**Radio-controlled wooden tank kit**

**Who it is for**
- Children from 8 up, building with an adult at hand. They want a tracked tank that they made themselves and that drives.
- We are a consumer brand and have our kits made under contract. Any competent factory must be able to make it, and standard bought parts are welcome.

**What it must do**
- Drive forward and back from our two-button 27 MHz handset, supplied separately, at 5 m or more. Steering is not needed.
- Reach at least 0.1 m/s on new cells, on level indoor floors.
- Have a turret with a gun barrel and a hatch that opens.
- Survive being picked up by the barrel.

**Building and use**
- Household hand tools only; no glue, no soldering.
- An on/off switch within reach on the finished toy.
- Cells changed without taking anything apart. Cells put in backwards must do no damage.

**Limits**
- Power: two AA cells (LR6, IEC 60086), 3 V.
- At most 210 mm long, 135 mm wide and 105 mm high, with the hatch shut and the aerial not counted.
- At most 260 g with cells.
- At least 8 mm free under the hull.
- Dry indoor use.
- Toy safety to EN 71-1 and EN 62115.

**Business**
- 20,000 kits a year.
- A cheap product: cost decides between options that both work.
- The wood should be seen, not painted over.

# The design

Positions are y forward from the drive axle and z up from the floor, in mm.

**1. What the floor and the child ask of it**
- I take 0.25 N of pull a track on a level floor, an estimate to be tested. At a 17.5 mm drive wheel that is 2 × 0.25 × 0.0175 = about 0.009 N m.
- Lifted by the barrel, the toy puts 0.26 × 9.81 = 2.6 N on its tip.

**2. One motor across both tracks**
- Two motors would steer, but nobody asks for that. A second 30.5 g gear motor would cost more and take the 230 g toy to about 260 g, with nothing left under the limit. One motor turns one cross axle.
- A bought 1:48 TT gear motor gives 86 rpm free and 0.033 N m stalled on new cells, or 0.026 N m at 1.2 V a cell. At 0.008 to 0.009 N m it should run at about 64 rpm: 64/60 × 2π × 17.5 = 117 mm/s. A 1:120 gearbox would make only 34 rpm free, or 63 mm/s, too slow.
- The motor lies lengthwise under the deck. Upright it would reach 55 above the axle, 41.5 above the deck. Lying down, the gearbox tops out at 40 + 11.2 = 51.2, just under the deck's underside at 51.5.

**3. Getting torque into a 2 mm axle by hand**
- The output shaft is 36.8 long. A tight fit over all of it would grip twelve times the length needed. The bore is therefore ordered at 2.15 +0.05/0, and only a 3 mm knurl of 2.3 in the axle's middle bites.
- I estimate 140 to 185 N to press it in, with the rod standing on a table. That is a job for the adult.
- The axle is cold-headed C10C steel. The other three are plain rods of the same steel, and all turn in 2.3 holes in the hull sides.

**4. Tracks without teeth or tensioner**
- Sprockets would need matching teeth inside the track. Friction is enough here and lets an old track slip when it is blocked.
- Each track is one endless TPE loop, 21 wide with 45 cleats, moulded 0.9 inside the tyres' crowns. Fitted, it stretches about 3.6 once the axles have taken up their play. At 2.2 mm a newton that gives 1.6 N of tension.
- After long relaxation I expect 0.6 N of tension and 0.8 N of pull. The need is 0.25 N, plus 0.2 N when the moulded bends leave the wheels.
- A 0.4 crown on each tyre keeps the track centred.

**5. Width follows the cells**
- The two-cell holder is 58 × 32. The turret is only 40.5 wide inside, so the holder goes across under the front deck. With 71 between the hull sides, 12.5 remains beside it for leads, and the switch fits at its rear corner.
- Overall width is 71 + 2 × 2 of wood, plus 22.5 a side for gap, track and wheel: 120.
- Cells load from below. The crosspiece sits high in the nose and leaves 31 ahead of the front road axle for fingers. Jaws with a 13.3 mouth hold each 14.3 cell.

**6. One joint for all the plywood**
- Glue is excluded, and captive nuts would add 19 small parts. Instead, a split tab enters a slot and a 2 × 6 tapping screw bites into its 1.3 slit. The screw's 3.8 head bears on the slotted plate.
- Tabs reach 1.8 through 2 mm plywood, so the screw pulls the shoulder tight.
- The hull sides rise 2.5 above the deck. Without that, the deck's slots would break out of the edge.
- The cell holder, receiver and aerial hang under the deck on four M2 screws with plain nuts. Tapping screws from below would bite in only 2 mm of plywood and push their points 1.1 to 2.5 out of the deck. Three of the M2 screws have their round heads on the deck. The holder's goes in from below, as a nut could not be held between the cells; it is 5 long and ends 0.1 inside its nut.

**7. Turret, hatch and a barrel that gets grabbed**
- The turret is fixed to the deck by three feet. The lid's flat pivots turn in two ears, and the lid opens until its lip lies on the barrel.
- The barrel is 5 mm maple dowel, 120 long. It passes through the front wall and is screwed to a support 30 behind it. Bending at the wall is 2.6 × 80 / 12.3 = 17 MPa, low against the 100 MPa or so at which straight-grained maple breaks.

**8. Radio and wiring with no soldering for the builder**
- The FR4 receiver hangs on two spacers ahead of the motor. Its two plugs differ in size, so they can't be swapped. The switch leads push onto its blades.
- A diode trips a 0.75 A resettable fuse if the cells are reversed.
- A blocked motor draws 0.63 A and turns 0.63² × 4 = 1.6 W into heat for as long as the button is held; the fuse does not stop it. A small controller between the receiver's decoder and its bridge therefore switches the motor off for 10 s once it has drawn more than 0.4 A for 2 s. That leaves 1.6 × 2/12 = 0.27 W on average.
- Driving takes 0.27 A, and a motor blocked on half-used cells of 1.2 V still draws 0.5 A, so 0.4 A tells them apart. Blocked just below the limit, the motor gives off 0.4² × 4 = 0.64 W, about as much as in driving.
- The spring-wire aerial has its tip curled over, so the cut end does not point up.

**9. Making 20,000 a year**
- *Plywood, 14 pieces a kit:* laser-cut flat from one 2 mm thickness, with no tooling. Slots are 0.2 over the tabs.
- *Wheels:* injection-moulded PP, four of 35 across and four of 30 a kit, so 80,000 a year of each size.
- *Tracks:* injection-moulded in their running shape round a smooth mandrel, with slides for the cleats.
- *Axles:* cut, chamfered and knurled; the drive axle is also upset in its middle.
- *Barrel:* sawn, cross-drilled and tumbled.
- *Spacers:* cut from HDPE tube.
- *Aerial:* bent in one run.
- *Bought:* gear motor, switch, cell holder, connectors, lead clips, screws and nuts.

**10. Order of assembly**
1. Snap the switch into the deck.
2. Press the drive axle into the motor, bolt on its cheeks and screw these to the deck.
3. Bolt the receiver under the deck while its screws can still be reached from above. Screw the barrel to its support, slide the front wall over it, then add the first side, rear wall, lid and second side. Screw the turret down from below.
4. Fit the aerial and cell holder; push on the receptacles and plugs.
5. Fit one hull side, the lead clips, the three cross plates and the other side.
6. Push in the axles; add sleeves, wheels, tracks and cells.

**11. Service**
- Cells and tracks come off by hand. One cell comes out behind the front road axle, the other ahead of it.
- Changing the motor means pulling pressed wheels off, the price of a cheap axle.
- Changing the receiver means taking the turret off, as its front wall leans over one of the screws. So does tightening that screw's nut again.

**12. Check against the brief**
- Size: met; the limit is 210 × 135 × 105, and the toy is about 191 × 120 × 94 with the tracks fitted and the hatch shut, without the aerial.
- Mass: met at an estimated 230 g of the 260 g allowed.
- Free height: met; 10 under the hull sides, where 8 is asked.
- Speed: about 0.12 m/s by calculation; to be tested.
- Two AA cells, hatch, switch within reach: met.
- Forward and back: the bridge reverses the motor, but it isn't shown that the handset sends the code of the receiver's RX-2B decoder. The buyer must be asked for that code, and the decoder matched to it.
- Wood seen, dry indoor use: met; plywood and barrel are left unpainted, and the axles are zinc-plated.
- Range of 5 m, and reversed cells: to be tested.
- Lifting by the barrel: the dowel holds. The front wall is pulled up with 2.6 × 110 / 30 = 9.5 N, so the feet of the two turret sides share 9.5 × 54 / 30 = 17 N; to be tested.
- Household tools, no glue or solder: met, if the adult presses the drive axle; the two lead clips have self-adhesive pads.
- Cell change without dismantling: met.
- EN 71-1 and EN 62115: to be tested. No bare screw point stands out of the deck, but the cells have no cover. A steel pin laid across the holder's open end can bridge its two contacts, 15.4 apart, and short the cells. Unless a test to EN 62115 shows that they don't overheat, the holder needs a cover that opens by hand. Before release the receiver's cut-off must be tested with a blocked motor on new and half-used cells, to show that the motor never gets hot enough to burn.
- Cost: not costed; parts, tooling and packing must be priced for 20,000 kits a year.

Weak spots still open:
- The four plain nuts under and on the deck can work loose as the plywood settles, and must then be tightened again. They should become lock nuts like the motor's, with longer screws for the holder and aerial.
- Track grip falls as the TPE relaxes. The 0.8 N I expect must be proved on aged tracks; below the 0.45 N needed, the loop must be moulded shorter.

design.py (build123d, millimetres) builds the pieces and their assembly, and ends with product, the parts list, where each made piece names the folder of its shop programs. Its other words: bodies: what moves as one, the first standing still; joins: how the copies of a body hold; joints: a tree, each at 0 in the pose drawn; holds_by: the pair that keeps a setting, or hand, or load; flexible: thin and springy; stops: copies that meet at the end of a range; couples: gears, screws, belts and cables; rolls: how it runs on the floor; cables: drawn only; order: each copy with the way it comes from, and how far; show: about six seconds of the product at work; along: threaded on before the wire is fixed; yearly: how many are made in a year; spec: the ratings, loads, sizes and flows of such a product; drives: what moves each axis. Part 1 of 2:

FILE: design.py
"""Radio-controlled plywood tank kit. x is the tank's right, y forward from the drive axle, z up from the floor."""
from math import acos, atan2, cos, degrees, dist, radians, sin, sqrt, tan

from build123d import *


# Plywood and its one joint: a split tab in a slot, with a tapping screw in the slit
PLY = 2
TAB, WIDE_TAB = 10, 16
TAB_REACH, TAB_LEAD = PLY - 0.2, 0.4  # a tab ends below the face, so that the screw draws its shoulder tight
SLOT_PLAY = 0.2  # along the tab and through its thickness: the screw makes the joint
SLOT = PLY + SLOT_PLAY
SLIT, SLIT_DEPTH = 1.3, 5
SCREW_D, SCREW_LENGTH = 2, 6
SCREW_HEAD, SCREW_POINT = (3.8, 1.6), 1.6
SCREW_CLEAR, SCREW_PILOT = 2.2, 1.5
# The cell holder, the antenna and the receiver hang on M2 screws with plain nuts, as the points of tapping screws would stand out of the deck.
# The holder's screw comes from below and ends inside its nut; the others have their heads on the deck
DECK_SCREW_LENGTH, BOARD_SCREW_LENGTH = 5, 10
DECK_SCREW_HEAD, DECK_SCREW_END, DECK_NUT = (4, 1.6), 0.2, (4, 1.6)

# Axles as (y, z), from the tail to the nose
DRIVE_AXLE, REAR_AXLE, FRONT_AXLE, IDLER_AXLE = (0, 40), (30.5, 16.7), (112, 16.7), (151, 40)
AXLES = (DRIVE_AXLE, REAR_AXLE, FRONT_AXLE, IDLER_AXLE)
AXLE_D, AXLE_LENGTH, AXLE_LEAD, AXLE_HOLE = 2, 117, 0.3, 2.3  # plain rod
# Straight knurls at its ends and, on the drive axle, in its middle, as (length, diameter over the crests).
# The rod and a wheel's knurl slide through the gear motor; only the short middle knurl bites there, so it goes in by hand
WHEEL_KNURL, MOTOR_KNURL = (8, 2.1), (3, 2.3)
SPACER_D, SPACER_BORE, SPACER_LENGTH = 5, 2.2, 6
END_FLOAT = 0.75  # a side, with the wheels pressed home; sheet, spacer, slot and axle scatter by 0.55 in all

# Hull
HULL_INSIDE = 71
HULL_FACE = HULL_INSIDE / 2 + PLY
DECK_TOP, BELLY = 53.5, 10
DECK_UNDER = DECK_TOP - PLY
TAIL_Y, DECK_FRONT, DECK_CORNER = -12, 136, 5
DECK_TABS = (8, 120)
RAIL_START, RAIL_TOP = -2, DECK_TOP + 2.5
NOSE_ANGLE, NOSE_LENGTH, NOSE_GAP, NOSE_ROUND = 26, 28, 0.7, 5
BELLY_REAR, BELLY_FRONT, RAMP_ANGLE, SLOT_INSET = 15.5, 125, 33, 3.5
TAIL_PLATE_LENGTH, TAIL_PLATE_AT, TAIL_NOTCH, TAIL_NOTCH_DEPTH, TAIL_ROUND = 28, 16, 32, 18, 3
CROSSPIECE_LENGTH, CROSSPIECE_AT = 18, 35  # up in the nose, which leaves 31 ahead of the front road axle to reach the cells

# TT gear motor, 1:48, about its output axis
GEARBOX_WIDTH, GEARBOX_HEIGHT, GEARBOX_BACK, GEARBOX_FRONT = 18.8, 22.4, -11.2, 25.8
NECK_END, CAN_END, MOTOR_END = 37, 48, 53
CAN_D, CAN_FLATS, NECK_FLATS = 20, 15.2, 17.2
MOUNT_Y, MOUNT_PITCH, MOUNT_HOLE = 20.6, 17.5, 3
PEG_Y, PEG_D = 11, 4
SEAM_X, SEAM = -2.6, 0.2
OUTPUT_D, OUTPUT_FLATS, OUTPUT_LENGTH = 5.4, 3.6, 36.8
OUTPUT_BORE = 2.15  # ordered to +0.05 / 0; the drive axle's seat has this size before it is knurled
TAG_Y, TAG_Z, TAG_LENGTH = 50.5, 5.2, 3
CHEEK_X, CHEEK_TAB_Y = (GEARBOX_WIDTH + PLY) / 2, 13.2
CHEEK_BACK, CHEEK_FRONT, CHEEK_DROP = 5, 26, 13.5
BOLT_D, BOLT_LENGTH, BOLT_CLEAR, NUT = 2.5, 28, 2.7, (5, 2, 0.75)

# Turret
TURRET_INSIDE, TURRET_LENGTH, TURRET_HEIGHT, TURRET_Y = 40.5, 60, 34.5, 61
TURRET_FACE = TURRET_INSIDE / 2 + PLY
WALL_TAB_HEIGHT, REAR_WALL_Y, FRONT_WALL_Y = 16.7, 35, 84.55
ELEVATION = 14  # of the barrel; the front wall leans back by as much
FRONT_WALL_BELOW, FRONT_WALL_ABOVE = 16.5, 13.5  # the lid's front edge swings over it
EAR_Y, EAR_R, EAR_HOLE = 83.7, 5, 5  # 0.5 of play over the corners of the lid's pivots
LID_Z = DECK_TOP + TURRET_HEIGHT
LID_PLAY, LID_BACK, LID_FRONT, LID_PIVOT = 0.3, 52.5, 3.8, 4
LIP_WIDTH, LIP_DEPTH = 23, 3
LID_OPENS = 180.5  # right over, until its lip lies on the barrel
BARREL_D, BARREL_OUTSIDE = 5, 80
BARREL_INSIDE, BARREL_SCREW_AT = 40, 10  # its tail is screwed to a support in the turret
BARREL_LENGTH = BARREL_OUTSIDE + BARREL_INSIDE
SUPPORT_Y, SUPPORT = 59.5, (26, 13.5)
SUPPORT_X = (BARREL_D + PLY) / 2

# Wheels: the outer face is z = 0. Radii of the relief from the rim inward
WHEEL_FACE = 60
END_WHEEL = dict(r=17.5, width=19, ring=(14, 12.7), dish=10.2, window=(9.2, 6.2), groove=(5.2, 3.2), studs=20)
ROAD_WHEEL = dict(r=15, width=16, ring=(11.8, 10.6), dish=8.2, window=(7.8, 5.2), groove=(4.4, 2.4), studs=0)
SPOKES, WINDOW_ANGLE, BLOCKS, BLOCK_GAP, BLOCK_LENGTH, BLOCK_DEPTH = 5, 36, 16, 1.6, 4.4, 0.7
RELIEF, WHEEL_WEB, TYRE_WALL, SHOULDER, CROWN = 0.6, 1.8, 1.5, 1.4, 0.4
HUB_D, PRESS_BORE, HUB_MOUTH, HUB_MOUTH_DEPTH, RIB, RIB_DEPTH = 4.2, 1.95, 2.35, 7, 0.8, 7
HUB_LENGTH = WHEEL_FACE - HULL_FACE - END_FLOAT - SPACER_LENGTH

# Track: one loop of TPE, 80 Shore A (12 MPa), smooth inside. The tyres' crowns keep it in the middle, as they would a flat belt
TRACK_WIDTH, CLEATS = 21, 45
TRACK_GAP, TRACK_THICK, TRACK_EDGE, TRACK_CREST, STRAND_THICK = 1, 2.6, 1.9, 12, 1.1
TRACK_X = HULL_FACE + TRACK_GAP + TRACK_WIDTH / 2
CROWN_AT = WHEEL_FACE - TRACK_X
CLEAT_LENGTH, CLEAT_FLANK = 6, 17
MID_WINDOW, SIDE_WINDOW, SIDE_WINDOW_AT = 7.4, 3, 6.8
# It is moulded to a path TRACK_BED inside the crowns, and drawn so. Put on, it is stretched by 3.6 once the axles have taken up
# their play, at 2.2 mm a newton: 1.6 N of tension. The longest loop, relaxed by 40%, keeps 0.6 N, and its drive wheel pulls with 0.8 N.
# A level floor takes 0.25 N a track, and 0.2 more once a lap, while the moulded bends leave the wheels
TRACK_BED = 0.9

# KCD11 rocker switch
SWITCH_AT = (28.1, 98.6)
BEZEL, SWITCH_BODY, SWITCH_DEPTH = (10.5, 15, 1.3), (8.5, 13.5), 10
ROCKER_R, ROCKER_WIDTH, ROCKER_PIVOT, ROCKER_TILT = 5.2, 6.8, 0.3, 13
BLADES, BLADE = (0, 4.5), (2.8, 0.5, 6)  # tabs 2.8 x 0.5 to DIN 46244
RECEPTACLE, CRIMP_D, CRIMP_LENGTH = (3.8, 1.9, 6.3), 1.9, 6

# Holder for two AA cells, across the underside of the front deck, on one screw. The left hull side keeps it from turning
HOLDER_AT = (-6, 118)
HOLDER, HOLDER_WALL, CELL_PITCH, CELL_BAY = (58, 32, 15), 1.5, 15.4, 14.6  # for LR6 cells to IEC 60086
CRADLE_HEIGHT, JAW_X, JAW_LENGTH, JAW_MOUTH, JAW_LEAD = 4.5, 15, 5, 13.3, 1.2
CELL_D, CELL_LENGTH, CONTACT, SPRING_PRESS = 14.3, 50.3, 0.7, 0.3
CELL_Z = HOLDER_WALL + CELL_BAY / 2
CONTACT_X = HOLDER[0] / 2 - HOLDER_WALL

# Receiver, on two spacers under the turret, its parts facing down
BOARD_Y, BOARD, BOARD_CORNER = 78.5, (46, 30, 1.6), 1
BOARD_HOLES = ((16, -11), (-17.5, 6))
BOARD_GAP = 3
AERIAL_PAD, AERIAL_HOLE = (20, -4), 0.8
# JST XH for the cells and PH for the motor, so that the plugs can't be swapped
SUPPLY_SOCKET = dict(at=(-19, -1.3), pitch=2.5, hole=1, body=(5.75, 7.4, 7), plugged=9.8)
MOTOR_SOCKET = dict(at=(-19.5, -10.9), pitch=2, hole=0.75, body=(4.5, 5.9, 6), plugged=8)
SOCKET_WALL, SOCKET_FLOOR = 0.5, 1.5

# Leads, and the two clips on the right hull side that take their pull
LEAD_D, CLIP_BASE, CLIP_WALL, CLIP_Z, SUPPLY_CLIP_Y, MOTOR_CLIP_Y = 1.2, 10, 1, 27, 87, 56

# Antenna: a whip that leans back and a little inward, with a small upright hook at its tip
WIRE_D, WIRE_BEND = 0.5, 1
HOOK_LENGTH, HOOK_TURN = 2, 210
ANTENNA_SLOT_AT, ANTENNA_SLOT = (-28.7, 17), (1.8, 6.5)
MAST_LENGTH, MAST_LEAN, MAST_SWAY, MAST_FOOT = 151, 20, 6, (-28.9, 18.6)
COIL_R, COIL_PITCH, COIL_TURNS, COIL_LEAD, ROOT_LEG, ROOT_SKEW = 1.6, 0.7, 14, 9.5, 10, 4
EYE_R, EYE_TURN = 1.4, 300
LUG_THICK, LUG_LENGTH = 0.4, 8

UPRIGHT = (Align.CENTER, Align.CENTER, Align.MIN)
HANGING = (Align.CENTER, Align.CENTER, Align.MAX)


def step(point, angle, along, across=0):
    """The point that lies along a direction from another, and across it to the left."""
    c, s = cos(radians(angle)), sin(radians(angle))
    return point[0] + along * c - across * s, point[1] + along * s + across * c


# Middle of each cross plate's tabs in the hull side: (y, z) and slope
NOSE_TAB = step((DECK_FRONT + NOSE_GAP, DECK_TOP), -NOSE_ANGLE, NOSE_LENGTH / 2 + NOSE_GAP, -PLY / 2), -NOSE_ANGLE
TAIL_TAB = step((BELLY_REAR, BELLY), -RAMP_ANGLE, -TAIL_PLATE_AT, SLOT_INSET), -RAMP_ANGLE
CROSSPIECE_TAB = step((BELLY_FRONT, BELLY), RAMP_ANGLE, CROSSPIECE_AT, SLOT_INSET), RAMP_ANGLE
HULL_TABS = [*(((y, DECK_TOP - PLY / 2), 0) for y in DECK_TABS), NOSE_TAB, TAIL_TAB, CROSSPIECE_TAB]
REAR_WALL_TAB = (REAR_WALL_Y, DECK_TOP + WALL_TAB_HEIGHT), 90
FRONT_WALL_TAB = (FRONT_WALL_Y, DECK_TOP + WALL_TAB_HEIGHT), 90 + ELEVATION
TURRET_TABS = [REAR_WALL_TAB, FRONT_WALL_TAB]
BARREL_SCREW = step(FRONT_WALL_TAB[0], ELEVATION, BARREL_SCREW_AT - BARREL_INSIDE)
TURRET_FEET = [(TURRET_FACE - PLY / 2, TURRET_Y), (PLY / 2 - TURRET_FACE, TURRET_Y), (SUPPORT_X, SUPPORT_Y)]


# ---------------------------------------------------------------- plywood

def split_tabs(places, width=TAB):
    """A tab and its slit at each (point on the shoulder, direction)."""
    with BuildSketch(mode=Mode.PRIVATE) as tab:
        Rectangle(TAB_REACH, width, align=(Align.MIN, Align.CENTER))
        chamfer(tab.vertices().group_by(Axis.X)[-1], TAB_LEAD)
    with BuildSketch(mode=Mode.PRIVATE) as slit:
        with Locations((-SLIT_DEPTH, 0)):
            Rectangle(SLIT_DEPTH + PLY, SLIT, align=(Align.MIN, Align.CENTER))
    spots = [Location(point, angle) for point, angle in places]
    return [spot * tab.sketch.face() for spot in spots], [spot * slit.sketch.face() for spot in spots]


def both_edges(width, y=0):
    return [((width / 2, y), 0), ((-width / 2, y), 180)]


def make_deck():
    tabs, slits = split_tabs([place for y in DECK_TABS for place in both_edges(HULL_INSIDE, y)])
    with BuildPart() as deck:
        with BuildSketch() as plan:
            with Locations((0, TAIL_Y)):
                Rectangle(HULL_INSIDE, DECK_FRONT - TAIL_Y, align=(Align.CENTER, Align.MIN))
            fillet(plan.vertices().group_by(Axis.Y)[0], DECK_CORNER)
            add(tabs)
            add(slits, mode=Mode.SUBTRACT)
            with Locations((CHEEK_X, CHEEK_TAB_Y), (-CHEEK_X, CHEEK_TAB_Y)):
                Rectangle(SLOT, TAB + SLOT_PLAY, mode=Mode.SUBTRACT)
            with Locations(*TURRET_FEET):
                Rectangle(SLOT, WIDE_TAB + SLOT_PLAY, mode=Mode.SUBTRACT)
            with Locations(SWITCH_AT):
                Rectangle(SWITCH_BODY[0] + SLOT_PLAY, SWITCH_BODY[1] + SLOT_PLAY, mode=Mode.SUBTRACT)
            with Locations(ANTENNA_SLOT_AT):
                Rectangle(*ANTENNA_SLOT, mode=Mode.SUBTRACT)
            with Locations(HOLDER_AT, ANTENNA_SCREW, *BOARD_SCREWS):
                Circle(SCREW_CLEAR / 2, mode=Mode.SUBTRACT)
        extrude(amount=PLY)
    return deck.part


def make_hull_side():
    brow = (DECK_FRONT + NOSE_GAP, RAIL_TOP)
    falls, rises = tan(radians(NOSE_ANGLE)), tan(radians(RAMP_ANGLE))
    tip_y = (RAIL_TOP - BELLY + falls * brow[0] + rises * BELLY_FRONT) / (falls + rises)
    heel = (TAIL_Y, BELLY + (BELLY_REAR - TAIL_Y) * rises)
    with BuildPart() as side:
        with BuildSketch() as face:
            Polygon(heel, (BELLY_REAR, BELLY), (BELLY_FRONT, BELLY), (tip_y, BELLY + (tip_y - BELLY_FRONT) * rises), brow,
                    (RAIL_START, RAIL_TOP), (RAIL_START, DECK_TOP), (TAIL_Y, DECK_TOP), align=None)
            fillet(face.vertices().sort_by(Axis.X)[-1], NOSE_ROUND)
            fillet(face.vertices().group_by(Axis.X)[0], PLY)
            fillet(face.vertices().group_by(Axis.Y)[-1].sort_by(Axis.X)[0], 1)
            with Locations(*[Location(point, slope) for point, slope in HULL_TABS]):
                Rectangle(TAB + SLOT_PLAY, SLOT, mode=Mode.SUBTRACT)
            with Locations(*AXLES):
                Circle(AXLE_HOLE / 2, mode=Mode.SUBTRACT)
        extrude(amount=PLY)
    return side.part


def cross_plate(width, below, above, hole=0):
    """A plain plate between two sides, with a split tab at y = 0 on each edge."""
    tabs, slits = split_tabs(both_edges(width))
    with BuildPart() as plate:
        with BuildSketch():
            with Locations((0, -below)):
                Rectangle(width, below + above, align=(Align.CENTER, Align.MIN))
            add(tabs)
            add(slits, mode=Mode.SUBTRACT)
            if hole:
                Circle(hole / 2, mode=Mode.SUBTRACT)
        extrude(amount=PLY)
    return plate.part


def make_nose_plate():
    return cross_plate(HULL_INSIDE, NOSE_LENGTH / 2, NOSE_LENGTH / 2)


def make_crosspiece():
    return cross_plate(HULL_INSIDE, CROSSPIECE_LENGTH / 2, CROSSPIECE_LENGTH / 2)


def make_tail_plate():
    tabs, slits = split_tabs(both_edges(HULL_INSIDE))
    with BuildPart() as plate:
        with BuildSketch() as plan:
            Rectangle(HULL_INSIDE, TAIL_PLATE_LENGTH)
            with Locations((0, -TAIL_PLATE_LENGTH / 2)):
                Rectangle(TAIL_NOTCH, 2 * TAIL_NOTCH_DEPTH, mode=Mode.SUBTRACT)
            fillet(plan.vertices().filter_by_position(Axis.X, -TAIL_NOTCH / 2, TAIL_NOTCH / 2), TAIL_ROUND)
            add(tabs)
            add(slits, mode=Mode.SUBTRACT)
        extrude(amount=PLY)
    return plate.part


def make_motor_cheek():
    """Drawn about the drive axle. It takes the TT gearbox's two mounting holes and its locating peg."""
    top = DECK_UNDER - DRIVE_AXLE[1]
    tabs, slits = split_tabs([((CHEEK_TAB_Y, top), 90)])
    with BuildPart() as cheek:
        with BuildSketch() as face:
            with Locations((CHEEK_BACK, -CHEEK_DROP)):
                Rectangle(CHEEK_FRONT - CHEEK_BACK, CHEEK_DROP + top, align=Align.MIN)
            fillet(face.vertices().group_by(Axis.Y)[0], PLY)
            add(tabs)
            add(slits, mode=Mode.SUBTRACT)
            with Locations((MOUNT_Y, MOUNT_PITCH / 2), (MOUNT_Y, -MOUNT_PITCH / 2)):
                Circle(BOLT_CLEAR / 2, mode=Mode.SUBTRACT)
            with Locations((PEG_Y, 0)):
                Circle((PEG_D + SLOT_PLAY) / 2, mode=Mode.SUBTRACT)
        extrude(amount=PLY)
    return cheek.part


def make_turret_side():
    tabs, slits = split_tabs([((TURRET_Y, DECK_TOP), -90)], WIDE_TAB)
    with BuildPart() as side:
        with BuildSketch():
            with Locations((TURRET_Y, DECK_TOP)):
                Rectangle(TURRET_LENGTH, TURRET_HEIGHT, align=(Align.CENTER, Align.MIN))
            with Locations((EAR_Y, LID_Z)):
                Circle(EAR_R)
                Circle(EAR_HOLE / 2, mode=Mode.SUBTRACT)
            add(tabs)
            add(slits, mode=Mode.SUBTRACT)
            with Locations(*[Location(point, slope) for point, slope in TURRET_TABS]):
                Rectangle(TAB + SLOT_PLAY, SLOT, mode=Mode.SUBTRACT)
        extrude(amount=PLY)
    return side.part


def make_turret_rear():
    return cross_plate(TURRET_INSIDE, WALL_TAB_HEIGHT, TURRET_HEIGHT - PLY / 2 - WALL_TAB_HEIGHT)


def make_turret_front():
    return cross_plate(TURRET_INSIDE, FRONT_WALL_BELOW, FRONT_WALL_ABOVE, BARREL_D + SLOT_PLAY)


def make_barrel_support():
    """Stands on the deck beside the barrel's tail."""
    tabs, slits = split_tabs([((SUPPORT_Y, DECK_TOP), -90)], WIDE_TAB)
    with BuildPart() as support:
        with BuildSketch() as face:
            with Locations((SUPPORT_Y, DECK_TOP)):
                Rectangle(*SUPPORT, align=(Align.CENTER, Align.MIN))
            fillet(face.vertices().group_by(Axis.Y)[-1], PLY)
            add(tabs)
            add(slits, mode=Mode.SUBTRACT)
            with Locations(BARREL_SCREW):
                Circle(SCREW_CLEAR / 2, mode=Mode.SUBTRACT)
        extrude(amount=PLY)
    return support.part


def make_lid():
    """Drawn about its pivots, two flat tabs that turn in the turret's ears."""
    with BuildPart() as lid:
        with BuildSketch() as plan:
            with Locations((0, -LID_BACK)):
                Rectangle(TURRET_INSIDE - 2 * LID_PLAY, LID_BACK + LID_FRONT, align=(Align.CENTER, Align.MIN))
            fillet(plan.vertices().group_by(Axis.Y)[0], 1.5)
            with BuildLine():
                lip = ThreePointArc((-LIP_WIDTH / 2, -LID_BACK), (0, -LID_BACK - LIP_DEPTH), (LIP_WIDTH / 2, -LID_BACK))
                Line(lip @ 1, lip @ 0)
            make_face()
            fillet(plan.vertices().filter_by_position(Axis.X, -LIP_WIDTH / 2, LIP_WIDTH / 2), 5)
            Rectangle(2 * (TURRET_FACE - LID_PLAY), LID_PIVOT)
            ends = plan.vertices().group_by(Axis.X)
            chamfer(ends[0] + ends[-1], TAB_LEAD)
        extrude(amount=PLY)
    return lid.part


def make_barrel():
    with BuildPart() as barrel:
        Cylinder(BARREL_D / 2, BARREL_LENGTH, align=UPRIGHT)
        chamfer(barrel.edges().filter_by(GeomType.CIRCLE), 0.3)
        with Locations((0, 0, BARREL_SCREW_AT)):
            Cylinder(SCREW_PILOT / 2, 2 * BARREL_D, rotation=(0, 90, 0), mode=Mode.SUBTRACT)
    return barrel.part


# ---------------------------------------------------------------- running gear

def tyre_section(size, sunk):
    """Half section of the tyre, its shoulder sunk by the depth of the tread. The crown keeps the track in its middle."""
    r, width, ring = size["r"], size["width"], size["ring"][0]
    inner = r - CROWN - TYRE_WALL
    with BuildSketch(Plane.XZ, mode=Mode.PRIVATE) as section:
        with BuildLine():
            wall = Line((ring, -RELIEF - sunk), (r - CROWN - SHOULDER, -RELIEF - sunk))
            shoulder = TangentArc(wall @ 1, (r - CROWN - sunk, -RELIEF - SHOULDER), tangent=(1, 0))
            Polyline(shoulder @ 1, (r - sunk, -CROWN_AT), (r - CROWN - sunk, -width), (inner + 0.3, -width), (inner, -WHEEL_WEB - 0.3),
                     (ring, -WHEEL_WEB), wall @ 0)
        make_face()
        fillet(section.vertices().sort_by_distance((inner, -WHEEL_WEB))[0], 0.8)
    return section.sketch


def wheel(size):
    r, (ring_out, ring_in), (groove_out, groove_in) = size["r"], size["ring"], size["groove"]
    window_out, window_in = size["window"]
    bore_floor = AXLE_LENGTH / 2 - WHEEL_FACE
    with BuildPart() as part:
        with BuildSketch(Plane.XZ) as section:  # face and hub
            Polygon((0, 0), (0, bore_floor), (PRESS_BORE / 2, bore_floor), (PRESS_BORE / 2, HUB_MOUTH_DEPTH - HUB_LENGTH + 0.5),
                    (HUB_MOUTH / 2 - 0.1, HUB_MOUTH_DEPTH - HUB_LENGTH), (HUB_MOUTH / 2, 0.3 - HUB_LENGTH), (HUB_MOUTH / 2 + 0.3, -HUB_LENGTH),
                    (HUB_D / 2 - 0.15, -HUB_LENGTH), (HUB_D / 2, -WHEEL_WEB),
                    (ring_out, -WHEEL_WEB), (ring_out, -RELIEF), (ring_out - 0.15, 0), (ring_in + 0.15, 0), (ring_in, -RELIEF),
                    (size["dish"] + 0.15, -RELIEF), (size["dish"], 0), (groove_out + 0.15, 0), (groove_out, -RELIEF),
                    (groove_in + 0.15, -RELIEF), (groove_in, 0), align=None)
            corners = section.vertices().filter_by_position(Axis.X, HUB_D / 2, ring_in)
            fillet(corners.filter_by_position(Axis.Y, -WHEEL_WEB, -RELIEF), 0.3)
        revolve(axis=Axis.Z)
        revolve(tyre_section(size, 0), Axis.Z)
        with BuildSketch():  # the gaps between the tread blocks, and their floor
            with PolarLocations(ring_out + 0.8, BLOCKS):
                Rectangle(r - ring_out, BLOCK_GAP, align=(Align.MIN, Align.CENTER))
        extrude(amount=-BLOCK_LENGTH, taper=3, mode=Mode.SUBTRACT)
        revolve(tyre_section(size, BLOCK_DEPTH), Axis.Z)
        if size["studs"]:
            with BuildSketch(Plane.XY.offset(-RELIEF)):
                with PolarLocations(size["dish"] + 0.3, size["studs"]):
                    SlotOverall(2.2, 1)
            extrude(amount=RELIEF)
        with BuildSketch(mode=Mode.PRIVATE) as window:
            with BuildLine():
                rim = CenterArc((0, 0), window_out, -WINDOW_ANGLE / 2, WINDOW_ANGLE)
                Polyline(rim @ 1, (window_in, 0), rim @ 0)
            make_face()
            fillet(window.vertices(), 0.3)
        with BuildSketch():
            with PolarLocations(0, SPOKES):
                add(window.sketch)
        extrude(amount=-WHEEL_WEB, mode=Mode.SUBTRACT)
        rib_from, rib_to = HUB_D / 2 - 0.6, r - TYRE_WALL / 2 - BLOCK_DEPTH + 0.3
        with BuildSketch(Plane.XY.offset(RELIEF - WHEEL_WEB)):  # a rib behind each spoke
            with PolarLocations((rib_from + rib_to) / 2, SPOKES, 180 / SPOKES):
                Rectangle(rib_to - rib_from, RIB + 0.1)
        extrude(amount=-RIB_DEPTH, taper=0.6)
    return part.part


def make_end_wheel():
    return wheel(END_WHEEL)


def make_road_wheel():
    return wheel(ROAD_WHEEL)


def make_axle():
    """Its knurls are rolled on, and not drawn."""
    with BuildPart() as axle:
        Cylinder(AXLE_D / 2, AXLE_LENGTH)
        chamfer(axle.edges().filter_by(GeomType.CIRCLE), AXLE_LEAD)
    return axle.part


def make_drive_axle():
    """The same rod, with a seat upset in its middle for the third knurl."""
    half = MOTOR_KNURL[0] / 2
    with BuildPart() as axle:
        add(make_axle())
        with BuildSketch(Plane.XZ):
            Polygon((AXLE_D / 2, -half - AXLE_LEAD), (OUTPUT_BORE / 2, -half), (OUTPUT_BORE / 2, half), (AXLE_D / 2, half + AXLE_LEAD), align=None)
        revolve(axis=Axis.Z)
    return axle.part


def sleeve(length):
    with BuildPart() as spacer:
        Cylinder(SPACER_D / 2, length, align=UPRIGHT)
        Hole(SPACER_BORE / 2)
    return spacer.part


def make_spacer():
    return sleeve(SPACER_LENGTH)


def make_board_spacer():
    return sleeve(BOARD_GAP)


def track_path():
    """The inside of the track round its four wheels."""
    radii = [size["r"] - TRACK_BED for size in (END_WHEEL, ROAD_WHEEL, ROAD_WHEEL, END_WHEEL)]
    wheels = list(zip(AXLES, radii))
    normals = [degrees(atan2(b[1] - a[1], b[0] - a[0]) - acos((ra - rb) / dist(a, b))) for (a, ra), (b, rb) in zip(wheels, wheels[1:] + wheels[:1])]
    with BuildLine(mode=Mode.PRIVATE) as path:
        for k, (centre, r) in enumerate(wheels):
            CenterArc(centre, r, normals[k - 1], (normals[k] - normals[k - 1]) % 360)
            onto, r_onto = wheels[(k + 1) % len(wheels)]
            Line(step(centre, normals[k], r), step(onto, normals[k], r_onto))
    return path.wire()


def track_station(path, share):
    """The plane across the track at that share of its length: x points outward, y across its width."""
    along = path.tangent_at(share)
    outward = along.cross(Vector(0, 0, 1))
    if Face(path).is_inside(path.position_at(share) + outward):
        outward = -outward
    return Plane(path.position_at(share), x_dir=outward, z_dir=outward.cross(Vector(0, 0, 1)))


def make_track():
    """Lies on its side. Crowned cleats on four strands, which take up the stretch; three windows in each gap."""
    path = track_path()
    half, opening = TRACK_WIDTH / 2, path.length / CLEATS - CLEAT_LENGTH
    with BuildPart(mode=Mode.PRIVATE) as gap:
        with BuildSketch(Plane.XZ):
            flank = [(STRAND_THICK + rise, opening / 2 + rise * tan(radians(CLEAT_FLANK))) for rise in (0, TRACK_THICK)]
            Polygon(*flank, *[(x, -z) for x, z in reversed(flank)], align=None)
        extrude(amount=TRACK_WIDTH, both=True)
        Box(2 * STRAND_THICK, MID_WINDOW, opening)
        with Locations((0, SIDE_WINDOW_AT, 0), (0, -SIDE_WINDOW_AT, 0)):
            Box(2 * STRAND_THICK, SIDE_WINDOW, opening)
    with BuildPart() as track:
        with BuildSketch(track_station(path, 0)) as section:
            with BuildLine():
                crest = Line((TRACK_THICK, 0), (TRACK_THICK, TRACK_CREST / 2))
                fall = TangentArc(crest @ 1, (TRACK_EDGE, half), tangent=(0, 1))
                Polyline(fall @ 1, (0, half), (0, 0))
                mirror(about=Plane.XZ)
            make_face()
        sweep(section.sketch, path)
        with Locations(*[track_station(path, k / CLEATS) for k in range(CLEATS)]):
            add(gap.part, mode=Mode.SUBTRACT)
    return track.part


# ---------------------------------------------------------------- antenna

# From the tip down to the root: ("FEED", length), ("TURN", degrees about the wire), ("BEND", degrees, radius, pitch)
HOOK = [("FEED", 2 * WIRE_D), *[("BEND", HOOK_TURN / 2, WIRE_BEND, 0)] * 2, ("FEED", HOOK_LENGTH), ("BEND", MAST_LEAN, WIRE_BEND, 0)]
EYE = [("BEND", EYE_TURN / 2, EYE_R, 0)] * 2  # hook and eye are each curled in two strokes
ANTENNA_MOVES = [
    *HOOK, ("FEED", MAST_LENGTH),
    ("BEND", 90 - MAST_LEAN, WIRE_BEND, 0), ("FEED", COIL_LEAD), ("TURN", 90 - MAST_SWAY), ("BEND", 90, WIRE_BEND, 0), ("TURN", 90),
    ("BEND", 360 * COIL_TURNS, COIL_R, COIL_PITCH), ("TURN", 90), ("BEND", 90 + ROOT_SKEW, WIRE_BEND, 0), ("FEED", ROOT_LEG), *EYE]


def antenna_path():
    """The wire's centre line, from the origin along -z; the first bend goes toward +y."""
    at, heading, toward = Vector(0, 0, 0), Vector(0, 0, -1), Vector(0, 1, 0)
    turned = lambda v, about, angle: v.rotate(Axis((0, 0, 0), about), angle)
    edges = []
    for word, amount, *rest in ANTENNA_MOVES:
        if word == "TURN":
            toward = turned(toward, heading, amount)
            continue
        if word == "FEED":
            edges.append(Edge.make_line(at, at + heading * amount))
        else:
            (radius, pitch), axis = rest, heading.cross(toward)
            point = lambda a: at + (toward - turned(toward, axis, a)) * radius + axis * (pitch * a / 360)
            arcs = amount // 45 if pitch else 1  # the helix is drawn as arcs
            for k in range(arcs):
                edges.append(Edge.make_tangent_arc(edges[-1] @ 1, edges[-1] % 1, point(amount * (k + 1) / arcs)))
            heading, toward = turned(heading, axis, amount), turned(toward, axis, amount)
        at = edges[-1] @ 1
    return edges


def make_antenna():
    """Whip with its tip turned in, a coil that springs, and an eye for its screw."""
    with BuildPart() as antenna:
        with BuildSketch():
            Circle(WIRE_D / 2)
        sweep(path=Wire(antenna_path()))
    return antenna.part


ANTENNA_EDGES = antenna_path()
ANTENNA_TILT = Rot(0, MAST_SWAY, 0) * Rot(-HOOK_TURN, 0, 0)
ANTENNA_AT = Pos(Vector(*MAST_FOOT, DECK_UNDER - WIRE_D / 2) - (ANTENNA_TILT * ANTENNA_EDGES[len(HOOK) + 1]) @ 1) * ANTENNA_TILT
ANTENNA_SCREW = tuple((ANTENNA_AT * ANTENNA_EDGES[-1]).arc_center)[:2]
BOARD_AT = Pos(0, BOARD_Y, DECK_UNDER - BOARD_GAP) * Rot(0, 180, 0)
BOARD_SCREWS = [(-x, BOARD_Y + y) for x, y in BOARD_HOLES]


# ---------------------------------------------------------------- receiver

def make_receiver():
    with BuildPart() as board:
        with BuildSketch():
            RectangleRounded(*BOARD[:2], BOARD_CORNER)
            with Locations(*BOARD_HOLES):
                Circle(SCREW_CLEAR / 2, mode=Mode.SUBTRACT)
            for size in (SUPPLY_SOCKET, MOTOR_SOCKET):
                with Locations(size["at"]), GridLocations(0, size["pitch"], 1, 2):
                    Circle(size["hole"] / 2, mode=Mode.SUBTRACT)
            with Locations(AERIAL_PAD):
                Circle(AERIAL_HOLE / 2, mode=Mode.SUBTRACT)
        extrude(amount=BOARD[2])
    return board.part


def socket(size):
    """Stands on z = 0, with its key slot."""
    width, length, height = size["body"]
    with BuildPart() as part:
        Box(width, length, height, align=UPRIGHT)
        with Locations((0, 0, SOCKET_FLOOR)):
            Box(width - 2 * SOCKET_WALL, length - 2 * SOCKET_WALL, height, align=UPRIGHT, mode=Mode.SUBTRACT)
        with Locations((-width / 2, 0, SOCKET_FLOOR)):
            Box(3 * SOCKET_WALL, 1.2, height, align=UPRIGHT, mode=Mode.SUBTRACT)
        with GridLocations(0, size["pitch"], 1, 2):
            Cylinder(0.3, 3.4, align=HANGING)
    return part.part


def plug(size):
    """As it sits in its socket."""
    width, length, height = size["body"]
    with BuildPart() as part:
        with Locations((0, 0, SOCKET_FLOOR)):
            Box(width - 2 * SOCKET_WALL, length - 2 * SOCKET_WALL + 0.04, height - SOCKET_FLOOR, align=UPRIGHT)
        with Locations(((SOCKET_WALL - width) / 2, 0, SOCKET_FLOOR + 1)):
            Box(SOCKET_WALL, 1, height - SOCKET_FLOOR - 1, align=UPRIGHT)
        with Locations((0, 0, height)):
            Box(width, length - 0.1, size["plugged"] - height, align=UPRIGHT)
    return part.part


def make_supply_socket():
    return socket(SUPPLY_SOCKET)


def make_motor_socket():
    return socket(MOTOR_SOCKET)


def make_supply_plug():
    return plug(SUPPLY_SOCKET)


def make_motor_plug():
    return plug(MOTOR_SOCKET)


def make_lead_clip():
    """Its sticky base lies on z = 0; two leads run along y under its tongue."""
    with BuildPart() as clip:
        with BuildSketch():
            RectangleRounded(CLIP_BASE, CLIP_BASE, 1.5)
        extrude(amount=CLIP_WALL)
        with BuildSketch(Plane.XZ.shift_origin((0, 0, CLIP_WALL))) as tongue:
            Rectangle(CLIP_BASE / 2, LEAD_D + CLIP_WALL, align=(Align.CENTER, Align.MIN))
            fillet(tongue.vertices().group_by(Axis.Y)[-1], CLIP_WALL / 2)
            with Locations((CLIP_WALL, 0)):
                Rectangle(CLIP_BASE / 2, LEAD_D, align=(Align.CENTER, Align.MIN), mode=Mode.SUBTRACT)
        extrude(amount=CLIP_BASE / 5, both=True)
    return clip.part


def make_lug():
    with BuildPart() as lug:
        with BuildSketch():
            Circle(2.4)
            Rectangle(2, LUG_LENGTH, align=(Align.CENTER, Align.MIN))
            Circle(SCREW_CLEAR / 2, mode=Mode.SUBTRACT)
        extrude(amount=LUG_THICK)
    return lug.part


# ---------------------------------------------------------------- gear motor, bought

def flatted_round(d, flats, y):
    with BuildSketch(Plane.XZ.offset(-y), mode=Mode.PRIVATE) as section:
        Circle(d / 2)
        Rectangle(flats, d, mode=Mode.INTERSECT)
    return section.sketch


def make_gear_case():
    with BuildPart() as case:
        with BuildSketch(Plane.YZ) as face:
            with Locations((GEARBOX_BACK, 0)):
                Rectangle(GEARBOX_FRONT - GEARBOX_BACK, GEARBOX_HEIGHT, align=(Align.MIN, Align.CENTER))
            fillet(face.vertices().group_by(Axis.X)[0], 4)
        extrude(amount=GEARBOX_WIDTH / 2, both=True)
        fillet(case.faces().filter_by(Axis.X).edges().filter_by_position(Axis.Y, GEARBOX_BACK, GEARBOX_FRONT - 1), 0.6)
        extrude(flatted_round(GEARBOX_HEIGHT - 0.4, NECK_FLATS, GEARBOX_FRONT), NECK_END - GEARBOX_FRONT, dir=(0, 1, 0))
        with BuildSketch(Plane.YZ):  # tail lug
            with Locations((GEARBOX_BACK - 1.5, 0)):
                RectangleRounded(7, 5, 1.9)
            with Locations((GEARBOX_BACK - 2.6, 0)):
                Circle(1, mode=Mode.SUBTRACT)
        extrude(amount=1.4, both=True)
        fillet(case.faces().filter_by(Axis.Y).filter_by_position(Axis.Y, GEARBOX_BACK, GEARBOX_BACK)[0].inner_wires()[0].edges(), 0.8)
        with BuildSketch(Plane.YZ.offset(SEAM_X)):  # the seam between the case's halves
            add(face.sketch_local)
            offset(face.sketch_local, -SEAM, mode=Mode.SUBTRACT)
            with Locations((GEARBOX_FRONT, 0)):
                Rectangle(4 * SEAM, GEARBOX_HEIGHT - 2 * SEAM, mode=Mode.SUBTRACT)
        extrude(amount=SEAM, mode=Mode.SUBTRACT)
        with BuildSketch(Plane.YZ):
            with Locations((PEG_Y, 0)):
                Circle(PEG_D / 2)
        extrude(amount=GEARBOX_WIDTH / 2 + 2)
        with Locations((0, NECK_END - 4, 0)):  # hooks for the strap
            Box(NECK_FLATS + 3.6, 2, 3)
        with BuildSketch(Plane.YZ):
            Circle(OUTPUT_D / 2 + 0.05)
            with Locations((MOUNT_Y, MOUNT_PITCH / 2), (MOUNT_Y, -MOUNT_PITCH / 2)):
                Circle(MOUNT_HOLE / 2)
        extrude(amount=GEARBOX_WIDTH, both=True, mode=Mode.SUBTRACT)
        with BuildSketch(Plane.YZ):
            Circle(4.05)
        extrude(amount=4.1, both=True, mode=Mode.SUBTRACT)
    return case.part


def make_output_shaft():
    with BuildPart() as shaft:
        Cylinder(OUTPUT_D / 2, OUTPUT_LENGTH, rotation=(0, 90, 0))
        Cylinder(4, 8, rotation=(0, 90, 0))
        with Locations(*[(x * OUTPUT_LENGTH / 2, 0, z * (OUTPUT_FLATS / 2 + 1)) for x in (1, -1) for z in (1, -1)]):
            Box(16, OUTPUT_D, 2, mode=Mode.SUBTRACT)
        Cylinder(OUTPUT_BORE / 2, OUTPUT_LENGTH, rotation=(0, 90, 0), mode=Mode.SUBTRACT)
        chamfer(shaft.edges().filter_by(GeomType.CIRCLE).filter_by(lambda e: e.radius < OUTPUT_FLATS / 2), 0.3)
    return shaft.part


def make_motor_can():
    with BuildPart() as can:
        extrude(flatted_round(CAN_D, CAN_FLATS, NECK_END), CAN_END - NECK_END, dir=(0, 1, 0))
    return can.part


def make_motor_cap():
    with BuildPart() as cap:
        extrude(flatted_round(CAN_D, CAN_FLATS, CAN_END), MOTOR_END - CAN_END, dir=(0, 1, 0))
        fillet(cap.faces().sort_by(Axis.Y)[-1].edges(), 1)
        with BuildSketch(Plane.XZ.offset(-MOTOR_END)):
            Circle(2.5)
        extrude(amount=-2)
    return cap.part


def make_motor_tag():
    with BuildPart() as tag:
        Box(TAG_LENGTH, 2, 0.4, align=(Align.MIN, Align.CENTER, Align.CENTER))
    return tag.part


def make_motor_strap():
    with BuildPart() as strap:
        with BuildSketch() as plan:
            with Locations((0, NECK_END - 7)):
                Rectangle(NECK_FLATS + 2, MOTOR_END - NECK_END + 8, align=(Align.CENTER, Align.MIN))
                Rectangle(NECK_FLATS, MOTOR_END - NECK_END + 7, align=(Align.CENTER, Align.MIN), mode=Mode.SUBTRACT)
            rows = plan.vertices().group_by(Axis.Y)
            fillet(rows[-1], 2.5)
            fillet(plan.vertices().filter_by_position(Axis.Y, MOTOR_END - 0.1, MOTOR_END + 0.1), 1.5)
        extrude(amount=3.5, both=True)
        with Locations((0, NECK_END - 4, 0)):
            Box(2 * NECK_FLATS, 2, 3, mode=Mode.SUBTRACT)
        with BuildSketch(Plane.XZ.offset(-MOTOR_END)):
            Circle(2.5)
        extrude(amount=-2, mode=Mode.SUBTRACT)
    return strap.part


# ---------------------------------------------------------------- switch, holder and cells, bought

def make_switch_body():
    """The panel's face is z = 0. Two barbed wings snap under the deck."""
    width, length = SWITCH_BODY
    with BuildPart() as body:
        Box(*BEZEL, align=UPRIGHT)
        chamfer(body.edges().group_by(Axis.Z)[-1], 0.4)
        Box(width, length, SWITCH_DEPTH, align=HANGING)
        with BuildSketch(Plane.YZ):
            Polygon((length / 2, -PLY), (length / 2, -PLY - 5), (length / 2 + 0.5, -PLY - 0.5), (length / 2 + 0.5, -PLY), align=None)
            mirror(about=Plane.YZ)
        extrude(amount=2, both=True)
        with Locations((0, 0, -3.5)):
            Box(ROCKER_WIDTH + 0.2, 2 * ROCKER_R + 0.2, 6, align=UPRIGHT, mode=Mode.SUBTRACT)
        with Locations((0, 0, ROCKER_PIVOT)):
            Cylinder(0.65, width - 0.2, rotation=(0, 90, 0), mode=Mode.SUBTRACT)
    return body.part


def make_rocker():
    with BuildPart() as rocker:
        with BuildSketch(Plane.YZ):
            Circle(ROCKER_R)
            with Locations((0, 22)):
                Circle(20, mode=Mode.SUBTRACT)
            with Locations((0, -1.5)):
                Rectangle(2 * ROCKER_R, ROCKER_R, align=(Align.CENTER, Align.MAX), mode=Mode.SUBTRACT)
        extrude(amount=ROCKER_WIDTH / 2, both=True)
        Cylinder(0.6, ROCKER_WIDTH + 1, rotation=(0, 90, 0))
    return rocker.part


def make_switch_blade():
    with BuildPart() as blade:
        Box(*BLADE, align=HANGING)
    return blade.part


def make_receptacle():
    """Crimped on a red lead, and pushed onto a blade of the switch until it meets the body. Its rolled edges pinch the blade."""
    with BuildPart() as receptacle:
        Box(*RECEPTACLE, align=HANGING)
        fillet(receptacle.edges().filter_by(Axis.Z), 0.6)
        Box(BLADE[0] + 0.1, BLADE[1] - 0.04, BLADE[2] + 0.1, align=HANGING, mode=Mode.SUBTRACT)
        with Locations((0, 0, -RECEPTACLE[2])):
            Cylinder(CRIMP_D / 2 - 0.05, CRIMP_LENGTH, align=HANGING)
    return receptacle.part


def make_cell_holder():
    """Its floor lies on z = 0. Springy jaws on both side walls and on the middle rib close over each cell from both sides, by 0.5 each."""
    length, width, height = HOLDER
    lip = CELL_Z + sqrt(CELL_BAY ** 2 - JAW_MOUTH ** 2) / 2
    with BuildPart() as holder:
        Box(length, width, height, align=UPRIGHT)
        fillet(holder.edges().filter_by(Axis.X).group_by(Axis.Z)[-1], 4)
        with BuildSketch(Plane.YZ):
            with Locations((CELL_PITCH / 2, CELL_Z), (-CELL_PITCH / 2, CELL_Z)):
                Circle(CELL_BAY / 2)
            with Locations((CELL_PITCH / 2, lip), (-CELL_PITCH / 2, lip)):  # lead-in
                Trapezoid(JAW_MOUTH + JAW_LEAD, JAW_LEAD, degrees(atan2(2, 1)), rotation=180, align=(Align.CENTER, Align.MAX))
            with Locations((0, lip + JAW_LEAD)):
                Rectangle(width, height, align=(Align.CENTER, Align.MIN))
        extrude(amount=CONTACT_X, both=True, mode=Mode.SUBTRACT)
        with BuildSketch(Plane.XY.offset(CRADLE_HEIGHT)):  # between the jaws the sides are open to a finger
            Rectangle(2 * CONTACT_X, width)
            with GridLocations(2 * JAW_X, 0, 2, 1):
                Rectangle(JAW_LENGTH, width, mode=Mode.SUBTRACT)
        extrude(amount=height, mode=Mode.SUBTRACT)
        with Locations((0, 0, HOLDER_WALL)):  # room for the screw's head
            Cylinder(SCREW_HEAD[0] / 2 + 1, height, align=UPRIGHT, mode=Mode.SUBTRACT)
        with BuildSketch(Plane.YZ):
            with Locations((CELL_PITCH / 2, CELL_Z), (-CELL_PITCH / 2, CELL_Z)):
                Circle(1)
        extrude(amount=length, mode=Mode.SUBTRACT)
        Cylinder(SCREW_CLEAR / 2, HOLDER_WALL, align=UPRIGHT, mode=Mode.SUBTRACT)
    return holder.part


def make_holder_terminal():
    """A rivet through the holder's end wall, whose inner face is z = 0."""
    with BuildPart() as terminal:
        Cylinder(3.5, CONTACT, align=HANGING)
        Cylinder(1, HOLDER_WALL, align=UPRIGHT)
        with Locations((0, 0, HOLDER_WALL)):
            Cylinder(2, 0.5, align=UPRIGHT)
    return terminal.part


def make_holder_link():
    with BuildPart() as link:
        with BuildSketch():
            SlotCenterToCenter(CELL_PITCH, 7, rotation=90)
        extrude(amount=CONTACT)
    return link.part


def make_holder_spring():
    fitted = 2 * (CONTACT_X - CONTACT) - CELL_LENGTH + SPRING_PRESS
    with BuildPart() as spring:
        Cone(3.4, 2.2, fitted, align=UPRIGHT)
        Cone(2.8, 1.6, fitted, align=UPRIGHT, mode=Mode.SUBTRACT)
    return spring.part


def make_cell():
    with BuildPart() as cell:
        Cylinder(CELL_D / 2, CELL_LENGTH - 1.2, align=UPRIGHT)
        chamfer(cell.edges().filter_by(GeomType.CIRCLE), 0.4)
        Cylinder(2.55, CELL_LENGTH, align=UPRIGHT)
    return cell.part


# ---------------------------------------------------------------- screws, bought

def pan_screw(d, length, head_d, head_height, point):
    with BuildPart() as screw:
        Cylinder(head_d / 2, head_height, align=UPRIGHT)
        fillet(screw.edges().sort_by(Axis.Z)[-1], head_height / 2)
        with BuildSketch(Plane.XZ):
            Polygon((0, 0), (0, -length), (max(d / 2 - point, 0.2), -length), (d / 2, point - length), (d / 2, 0), align=None)
        revolve(axis=Axis.Z)
        with BuildSketch(Plane.XY.offset(head_height)):  # cross recess
            Rectangle(0.55 * head_d, 0.5)
            Rectangle(0.5, 0.55 * head_d)
        extrude(amount=-head_height / 2, mode=Mode.SUBTRACT)
    return screw.part


def make_screw():
    return pan_screw(SCREW_D, SCREW_LENGTH, *SCREW_HEAD, SCREW_POINT)


def make_deck_screw():
    return pan_screw(SCREW_D, DECK_SCREW_LENGTH, *DECK_SCREW_HEAD, DECK_SCREW_END)


def make_board_screw():
    return pan_screw(SCREW_D, BOARD_SCREW_LENGTH, *DECK_SCREW_HEAD, DECK_SCREW_END)


def make_motor_bolt():
    return pan_screw(BOLT_D, BOLT_LENGTH, 5, 2.1, 0.27)


def make_motor_nut():
    """A lock nut, with a collar for its nylon ring."""
    across_flats, height, collar = NUT
    with BuildPart() as nut:
        with BuildSketch():
            RegularPolygon(across_flats / 2, 6, major_radius=False, rotation=30)
        extrude(amount=height)
        with Locations((0, 0, height)):
            Cone(0.47 * across_flats, 0.4 * across_flats, collar, align=UPRIGHT)
        Hole(BOLT_D / 2)
    return nut.part


def make_deck_nut():
    across_flats, height = DECK_NUT
    with BuildPart() as nut:
        with BuildSketch():
            RegularPolygon(across_flats / 2, 6, major_radius=False, rotation=30)
        extrude(amount=height)
        Hole(SCREW_D / 2)
    return nut.part


# ---------------------------------------------------------------- places

SIDES = (1, -1)  # right, left


def outward(side, x, y, z):
    """A place at that distance from the centre line, with its z pointing out to that side."""
    return Pos(side * x, y, z) * Rot(0, side * 90, 0)


def upright(side, inside, y=0, z=0):
    """A plate that is drawn in the side view, its inner face that far from the centre line."""
    return Pos(inside if side > 0 else -inside - PLY, y, z) * Plane.YZ.location


def across(tab):
    (y, z), slope = tab
    return Pos(0, y, z) * Rot(slope, 0, 0) * Pos(0, 0, -PLY / 2)


def from_below(x, y, under=0):
    return Pos(x, y, DECK_UNDER - under) * Rot(180, 0, 0)

MOTOR_AT = Pos(0, *DRIVE_AXLE)
GUN_AT = Pos(0, *FRONT_WALL_TAB[0]) * Rot(ELEVATION - 90, 0, 0)  # in the front wall's hole, z along the barrel
HOLDER_PLACE = from_below(*HOLDER_AT)
WHEEL_SPINS = {"End": ((1, DRIVE_AXLE, 18), (-1, DRIVE_AXLE, 0), (1, IDLER_AXLE, 0), (-1, IDLER_AXLE, 36)),
               "Road": ((1, REAR_AXLE, 36), (-1, REAR_AXLE, 0), (1, FRONT_AXLE, 54), (-1, FRONT_AXLE, 18))}

if __name__ == "__main__":
    hull_side, turret_side, cheek, screw, spacer = make_hull_side(), make_turret_side(), make_motor_cheek(), make_screw(), make_spacer()
    end_wheel, road_wheel, axle, track = make_end_wheel(), make_road_wheel(), make_axle(), make_track()
    bolt, nut, tag, blade = make_motor_bolt(), make_motor_nut(), make_motor_tag(), make_switch_blade()
    board_spacer, board_screw, deck_screw, deck_nut = make_board_spacer(), make_board_screw(), make_deck_screw(), make_deck_nut()
    terminal, spring, cell, clip, receptacle = make_holder_terminal(), make_holder_spring(), make_cell(), make_lead_clip(), make_receptacle()
    assembly = Compound(children=[
        Pos(0, 0, DECK_UNDER) * make_deck(),  # Deck-1
        *[upright(s, HULL_INSIDE / 2) * hull_side for s in SIDES],  # Hull side
        across(NOSE_TAB) * make_nose_plate(),  # Nose plate-1
        across(TAIL_TAB) * make_tail_plate(),  # Tail plate-1
        across(CROSSPIECE_TAB) * make_crosspiece(),  # Crosspiece-1
        *[outward(s, HULL_FACE, *point) * screw for s in SIDES for point, _ in HULL_TABS],  # Hull screw
        MOTOR_AT * make_gear_case(),  # Gear case-1
        MOTOR_AT * make_output_shaft(),  # Output shaft-1
        MOTOR_AT * make_motor_can(),  # Motor can-1
        MOTOR_AT * make_motor_cap(),  # Motor cap-1
        MOTOR_AT * make_motor_strap(),  # Motor strap-1
        *[MOTOR_AT * Pos(CAN_FLATS / 2, TAG_Y, s * TAG_Z) * tag for s in SIDES],  # Motor tag
        *[upright(s, GEARBOX_WIDTH / 2, *DRIVE_AXLE) * cheek for s in SIDES],  # Motor cheek
        *[MOTOR_AT * outward(1, CHEEK_X + PLY / 2, MOUNT_Y, s * MOUNT_PITCH / 2) * bolt for s in SIDES],  # Motor bolt
        *[MOTOR_AT * outward(-1, CHEEK_X + PLY / 2, MOUNT_Y, s * MOUNT_PITCH / 2) * nut for s in SIDES],  # Motor nut
        *[Pos(s * CHEEK_X, CHEEK_TAB_Y, DECK_TOP) * screw for s in SIDES],  # Cheek screw
        *[upright(s, TURRET_INSIDE / 2) * turret_side for s in SIDES],  # Turret side
        across(REAR_WALL_TAB) * make_turret_rear(),  # Turret rear-1
        across(FRONT_WALL_TAB) * make_turret_front(),  # Turret front-1
        Pos(0, EAR_Y, LID_Z - PLY / 2) * make_lid(),  # Lid-1
        upright(1, BARREL_D / 2) * make_barrel_support(),  # Barrel support-1
        GUN_AT * Pos(0, 0, -BARREL_INSIDE) * make_barrel(),  # Barrel-1
        outward(1, BARREL_D / 2 + PLY, *BARREL_SCREW) * screw,  # Barrel screw-1
        *[outward(s, TURRET_FACE, *point) * screw for s in SIDES for point, _ in TURRET_TABS],  # Turret screw
        *[from_below(*at) * screw for at in TURRET_FEET],  # Turret foot screw
        outward(1, 0, *DRIVE_AXLE) * make_drive_axle(),  # Drive axle-1
        *[outward(1, 0, *at) * axle for at in AXLES[1:]],  # Axle
        *[outward(s, HULL_FACE + END_FLOAT, *at) * spacer for at in AXLES for s in SIDES],  # Spacer
        *[outward(s, WHEEL_FACE, *at) * Rot(0, 0, spin) * end_wheel for s, at, spin in WHEEL_SPINS["End"]],  # End wheel
        *[outward(s, WHEEL_FACE, *at) * Rot(0, 0, spin) * road_wheel for s, at, spin in WHEEL_SPINS["Road"]],  # Road wheel
        *[Pos(s * TRACK_X, 0, 0) * Plane.YZ.location * track for s in SIDES],  # Track
        Pos(*SWITCH_AT, DECK_TOP) * make_switch_body(),  # Switch body-1
        Pos(*SWITCH_AT, DECK_TOP + ROCKER_PIVOT) * Rot(ROCKER_TILT, 0, 0) * make_rocker(),  # Rocker-1
        *[Pos(*SWITCH_AT, DECK_TOP - SWITCH_DEPTH) * Pos(0, y, 0) * blade for y in BLADES],  # Switch blade
        *[Pos(*SWITCH_AT, DECK_TOP - SWITCH_DEPTH) * Pos(0, y, 0) * receptacle for y in BLADES],  # Receptacle
        HOLDER_PLACE * make_cell_holder(),  # Cell holder-1
        *[HOLDER_PLACE * outward(1, CONTACT_X, s * CELL_PITCH / 2, CELL_Z) * terminal for s in SIDES],  # Holder terminal
        HOLDER_PLACE * outward(1, -CONTACT_X, 0, CELL_Z) * make_holder_link(),  # Holder link-1
        *[HOLDER_PLACE * outward(s, CONTACT - CONTACT_X, s * CELL_PITCH / 2, CELL_Z) * spring for s in SIDES],  # Holder spring
        *[HOLDER_PLACE * outward(s, CONTACT_X - CONTACT - CELL_LENGTH, s * CELL_PITCH / 2, CELL_Z) * cell for s in SIDES],  # Cell
        from_below(*HOLDER_AT, HOLDER_WALL) * deck_screw,  # Holder screw-1
        Pos(*HOLDER_AT, DECK_TOP) * deck_nut,  # Holder nut-1
        BOARD_AT * make_receiver(),  # Receiver-1
        *[from_below(*at) * board_spacer for at in BOARD_SCREWS],  # Board spacer
        *[Pos(*at, DECK_TOP) * board_screw for at in BOARD_SCREWS],  # Board screw
        *[from_below(*at, BOARD_GAP + BOARD[2]) * deck_nut for at in BOARD_SCREWS],  # Board nut
        BOARD_AT * Pos(*SUPPLY_SOCKET["at"], BOARD[2]) * make_supply_socket(),  # Supply socket-1
        BOARD_AT * Pos(*SUPPLY_SOCKET["at"], BOARD[2]) * make_supply_plug(),  # Supply plug-1
        BOARD_AT * Pos(*MOTOR_SOCKET["at"], BOARD[2]) * make_motor_socket(),  # Motor socket-1
        BOARD_AT * Pos(*MOTOR_SOCKET["at"], BOARD[2]) * make_motor_plug(),  # Motor plug-1
        *[outward(-1, -HULL_INSIDE / 2, y, CLIP_Z) * clip for y in (SUPPLY_CLIP_Y, MOTOR_CLIP_Y)],  # Lead clip
        ANTENNA_AT * make_antenna(),  # Antenna-1
        from_below(*ANTENNA_SCREW, WIRE_D) * Rot(0, 0, 180) * make_lug(),  # Antenna lug-1
        Pos(*ANTENNA_SCREW, DECK_TOP) * deck_screw,  # Antenna screw-1
        from_below(*ANTENNA_SCREW, WIRE_D + LUG_THICK) * deck_nut,  # Antenna nut-1
    ])


def copies(name, *numbers):
    return [f"{name}-{n}" for n in numbers]


def put(what, way, travel):
    return {"put": [what] if isinstance(what, str) else what, "from": list(way), "travel": travel}


def lead(colour, *points):
    """A 26 AWG lead through (point, direction) pairs on the hull."""
    return {"d": LEAD_D, "finish": f"{colour} plastic", "through": [["hull", list(at), list(way)] for at, way in points]}


def plug_pin(size, pin):
    x, y = size["at"]
    return -x, BOARD_Y + y + (1.5 - pin) * size["pitch"], BOARD_FACE - size["plugged"]


def in_clip(y, row):
    """Into and out of a clip, toward the tail, as its upper (1) or lower (-1) lead."""
    return [((HULL_INSIDE / 2 - CLIP_WALL - LEAD_D / 2, y + dy, CLIP_Z + row * 0.65), BACK) for dy in (CLIP_BASE / 4, -CLIP_BASE / 4)]


UP, DOWN, RIGHT, LEFT, AHEAD, BACK = (0, 0, 1), (0, 0, -1), (1, 0, 0), (-1, 0, 0), (0, 1, 0), (0, -1, 0)
ALONG_BARREL = (0, cos(radians(ELEVATION)), sin(radians(ELEVATION)))
# The hook goes up through its slot first, and the whip follows
ANTENNA_WAY = [[round(v, 2) for v in (ANTENNA_AT * ANTENNA_EDGES[k]) % 0 * travel]
               for k, travel in ((len(HOOK), MAST_LENGTH - PLY), (len(HOOK) - 2, 20))]
TERMINAL_X, TERMINAL_Z = HOLDER_AT[0] + HOLDER[0] / 2 + 0.5, DECK_UNDER - CELL_Z
CRIMP_END = DECK_TOP - SWITCH_DEPTH - RECEPTACLE[2] - CRIMP_LENGTH
BOARD_FACE = DECK_UNDER - BOARD_GAP - BOARD[2]
TAG_END = CAN_FLATS / 2 + TAG_LENGTH
MOTOR = "TT gear motor 1:48, 3-6 V, 0.5 W, output shaft bored for a 2 mm axle"
SWITCH = "rocker switch KCD11 15 x 10.5, 3 A"
BATTERY_HOLDER = "battery holder 2 x AA, 3 V"
MOTOR_PARTS = ["Gear case-1", "Output shaft-1", "Motor can-1", "Motor cap-1", "Motor strap-1", *copies("Motor tag", 1, 2)]
HOLDER_PARTS = ["Cell holder-1", "Holder link-1", *copies("Holder terminal", 1, 2), *copies("Holder spring", 1, 2)]
AXLE_BODIES = {
    "drive axle": ["Drive axle-1", *copies("End wheel", 1, 2), *copies("Spacer", 1, 2), "Output shaft-1"],
    "rear road axle": ["Axle-1", *copies("Road wheel", 1, 2), *copies("Spacer", 3, 4)],
    "front road axle": ["Axle-2", *copies("Road wheel", 3, 4), *copies("Spacer", 5, 6)],
    "idler axle": ["Axle-3", *copies("End wheel", 3, 4), *copies("Spacer", 7, 8)]}

product = {
    "name": "Radio-controlled plywood tank kit",
    "yearly": 20000,
    "pieces": {
        **{name: {"folder": name.lower().replace(" ", "_"), "material": "plywood", "finish": "maple"}
           for name in ("Deck", "Hull side", "Nose plate", "Tail plate", "Crosspiece", "Motor cheek",
                        "Turret side", "Turret rear", "Turret front", "Lid", "Barrel support")},
        "Barrel": {"folder": "barrel", "material": "maple", "finish": "maple"},
        "End wheel": {"folder": "end_wheel", "material": "PP", "finish": "#2b2b2e plastic"},
        "Road wheel": {"folder": "road_wheel", "material": "PP", "finish": "#2b2b2e plastic"},
        "Track": {"folder": "track", "material": "TPE", "finish": "#38393c plastic"},
        "Drive axle": {"folder": "drive_axle", "material": "cold-heading steel C10C", "finish": "zinc steel"},
        "Axle": {"folder": "axle", "material": "cold-heading steel C10C", "finish": "zinc steel"},
        "Spacer": {"folder": "spacer", "material": "HDPE", "finish": "black plastic"},
        "Board spacer": {"folder": "board_spacer", "material": "HDPE", "finish": "black plastic"},
        "Antenna": {"folder": "antenna", "material": "stainless spring steel 301", "finish": "stainless steel"},
        "Receiver": {"folder": "receiver", "material": "FR4", "finish": "#7a3220 plastic"},
        "Gear case": {"bought": MOTOR, "material": "ABS", "finish": "#f4d830 plastic", "grams": 12.5},
        "Output shaft": {"bought": MOTOR, "material": "acetal (POM)", "finish": "white plastic", "grams": 1.5},
        "Motor can": {"bought": MOTOR, "material": "steel DC01", "finish": "zinc steel", "grams": 14},
        "Motor cap": {"bought": MOTOR, "material": "PA6", "finish": "black plastic", "grams": 2},
        "Motor strap": {"bought": MOTOR, "material": "PVC", "finish": "clear", "grams": 0.5},
        "Motor tag": {"bought": MOTOR, "material": "brass C260", "finish": "brass", "grams": 0.02},
        "Switch body": {"bought": SWITCH, "material": "PA6", "finish": "black plastic", "grams": 1.2},
        "Rocker": {"bought": SWITCH, "material": "PA6", "finish": "#e8402c plastic", "grams": 0.3},
        "Switch blade": {"bought": SWITCH, "material": "brass C260", "finish": "brass", "grams": 0.08},
        "Receptacle": {"bought": "push-on receptacle 2.8 x 0.5 DIN 46247, 5 A", "material": "brass C260", "finish": "tin", "grams": 0.25},
        "Cell holder": {"bought": BATTERY_HOLDER, "material": "ABS", "finish": "black plastic", "grams": 6},
        "Holder terminal": {"bought": BATTERY_HOLDER, "material": "brass C260", "finish": "nickel", "grams": 0.3},
        "Holder link": {"bought": BATTERY_HOLDER, "material": "steel DC01", "finish": "nickel", "grams": 0.7},
        "Holder spring": {"bought": BATTERY_HOLDER, "material": "spring steel", "finish": "nickel", "grams": 0.2, "flexible": True},
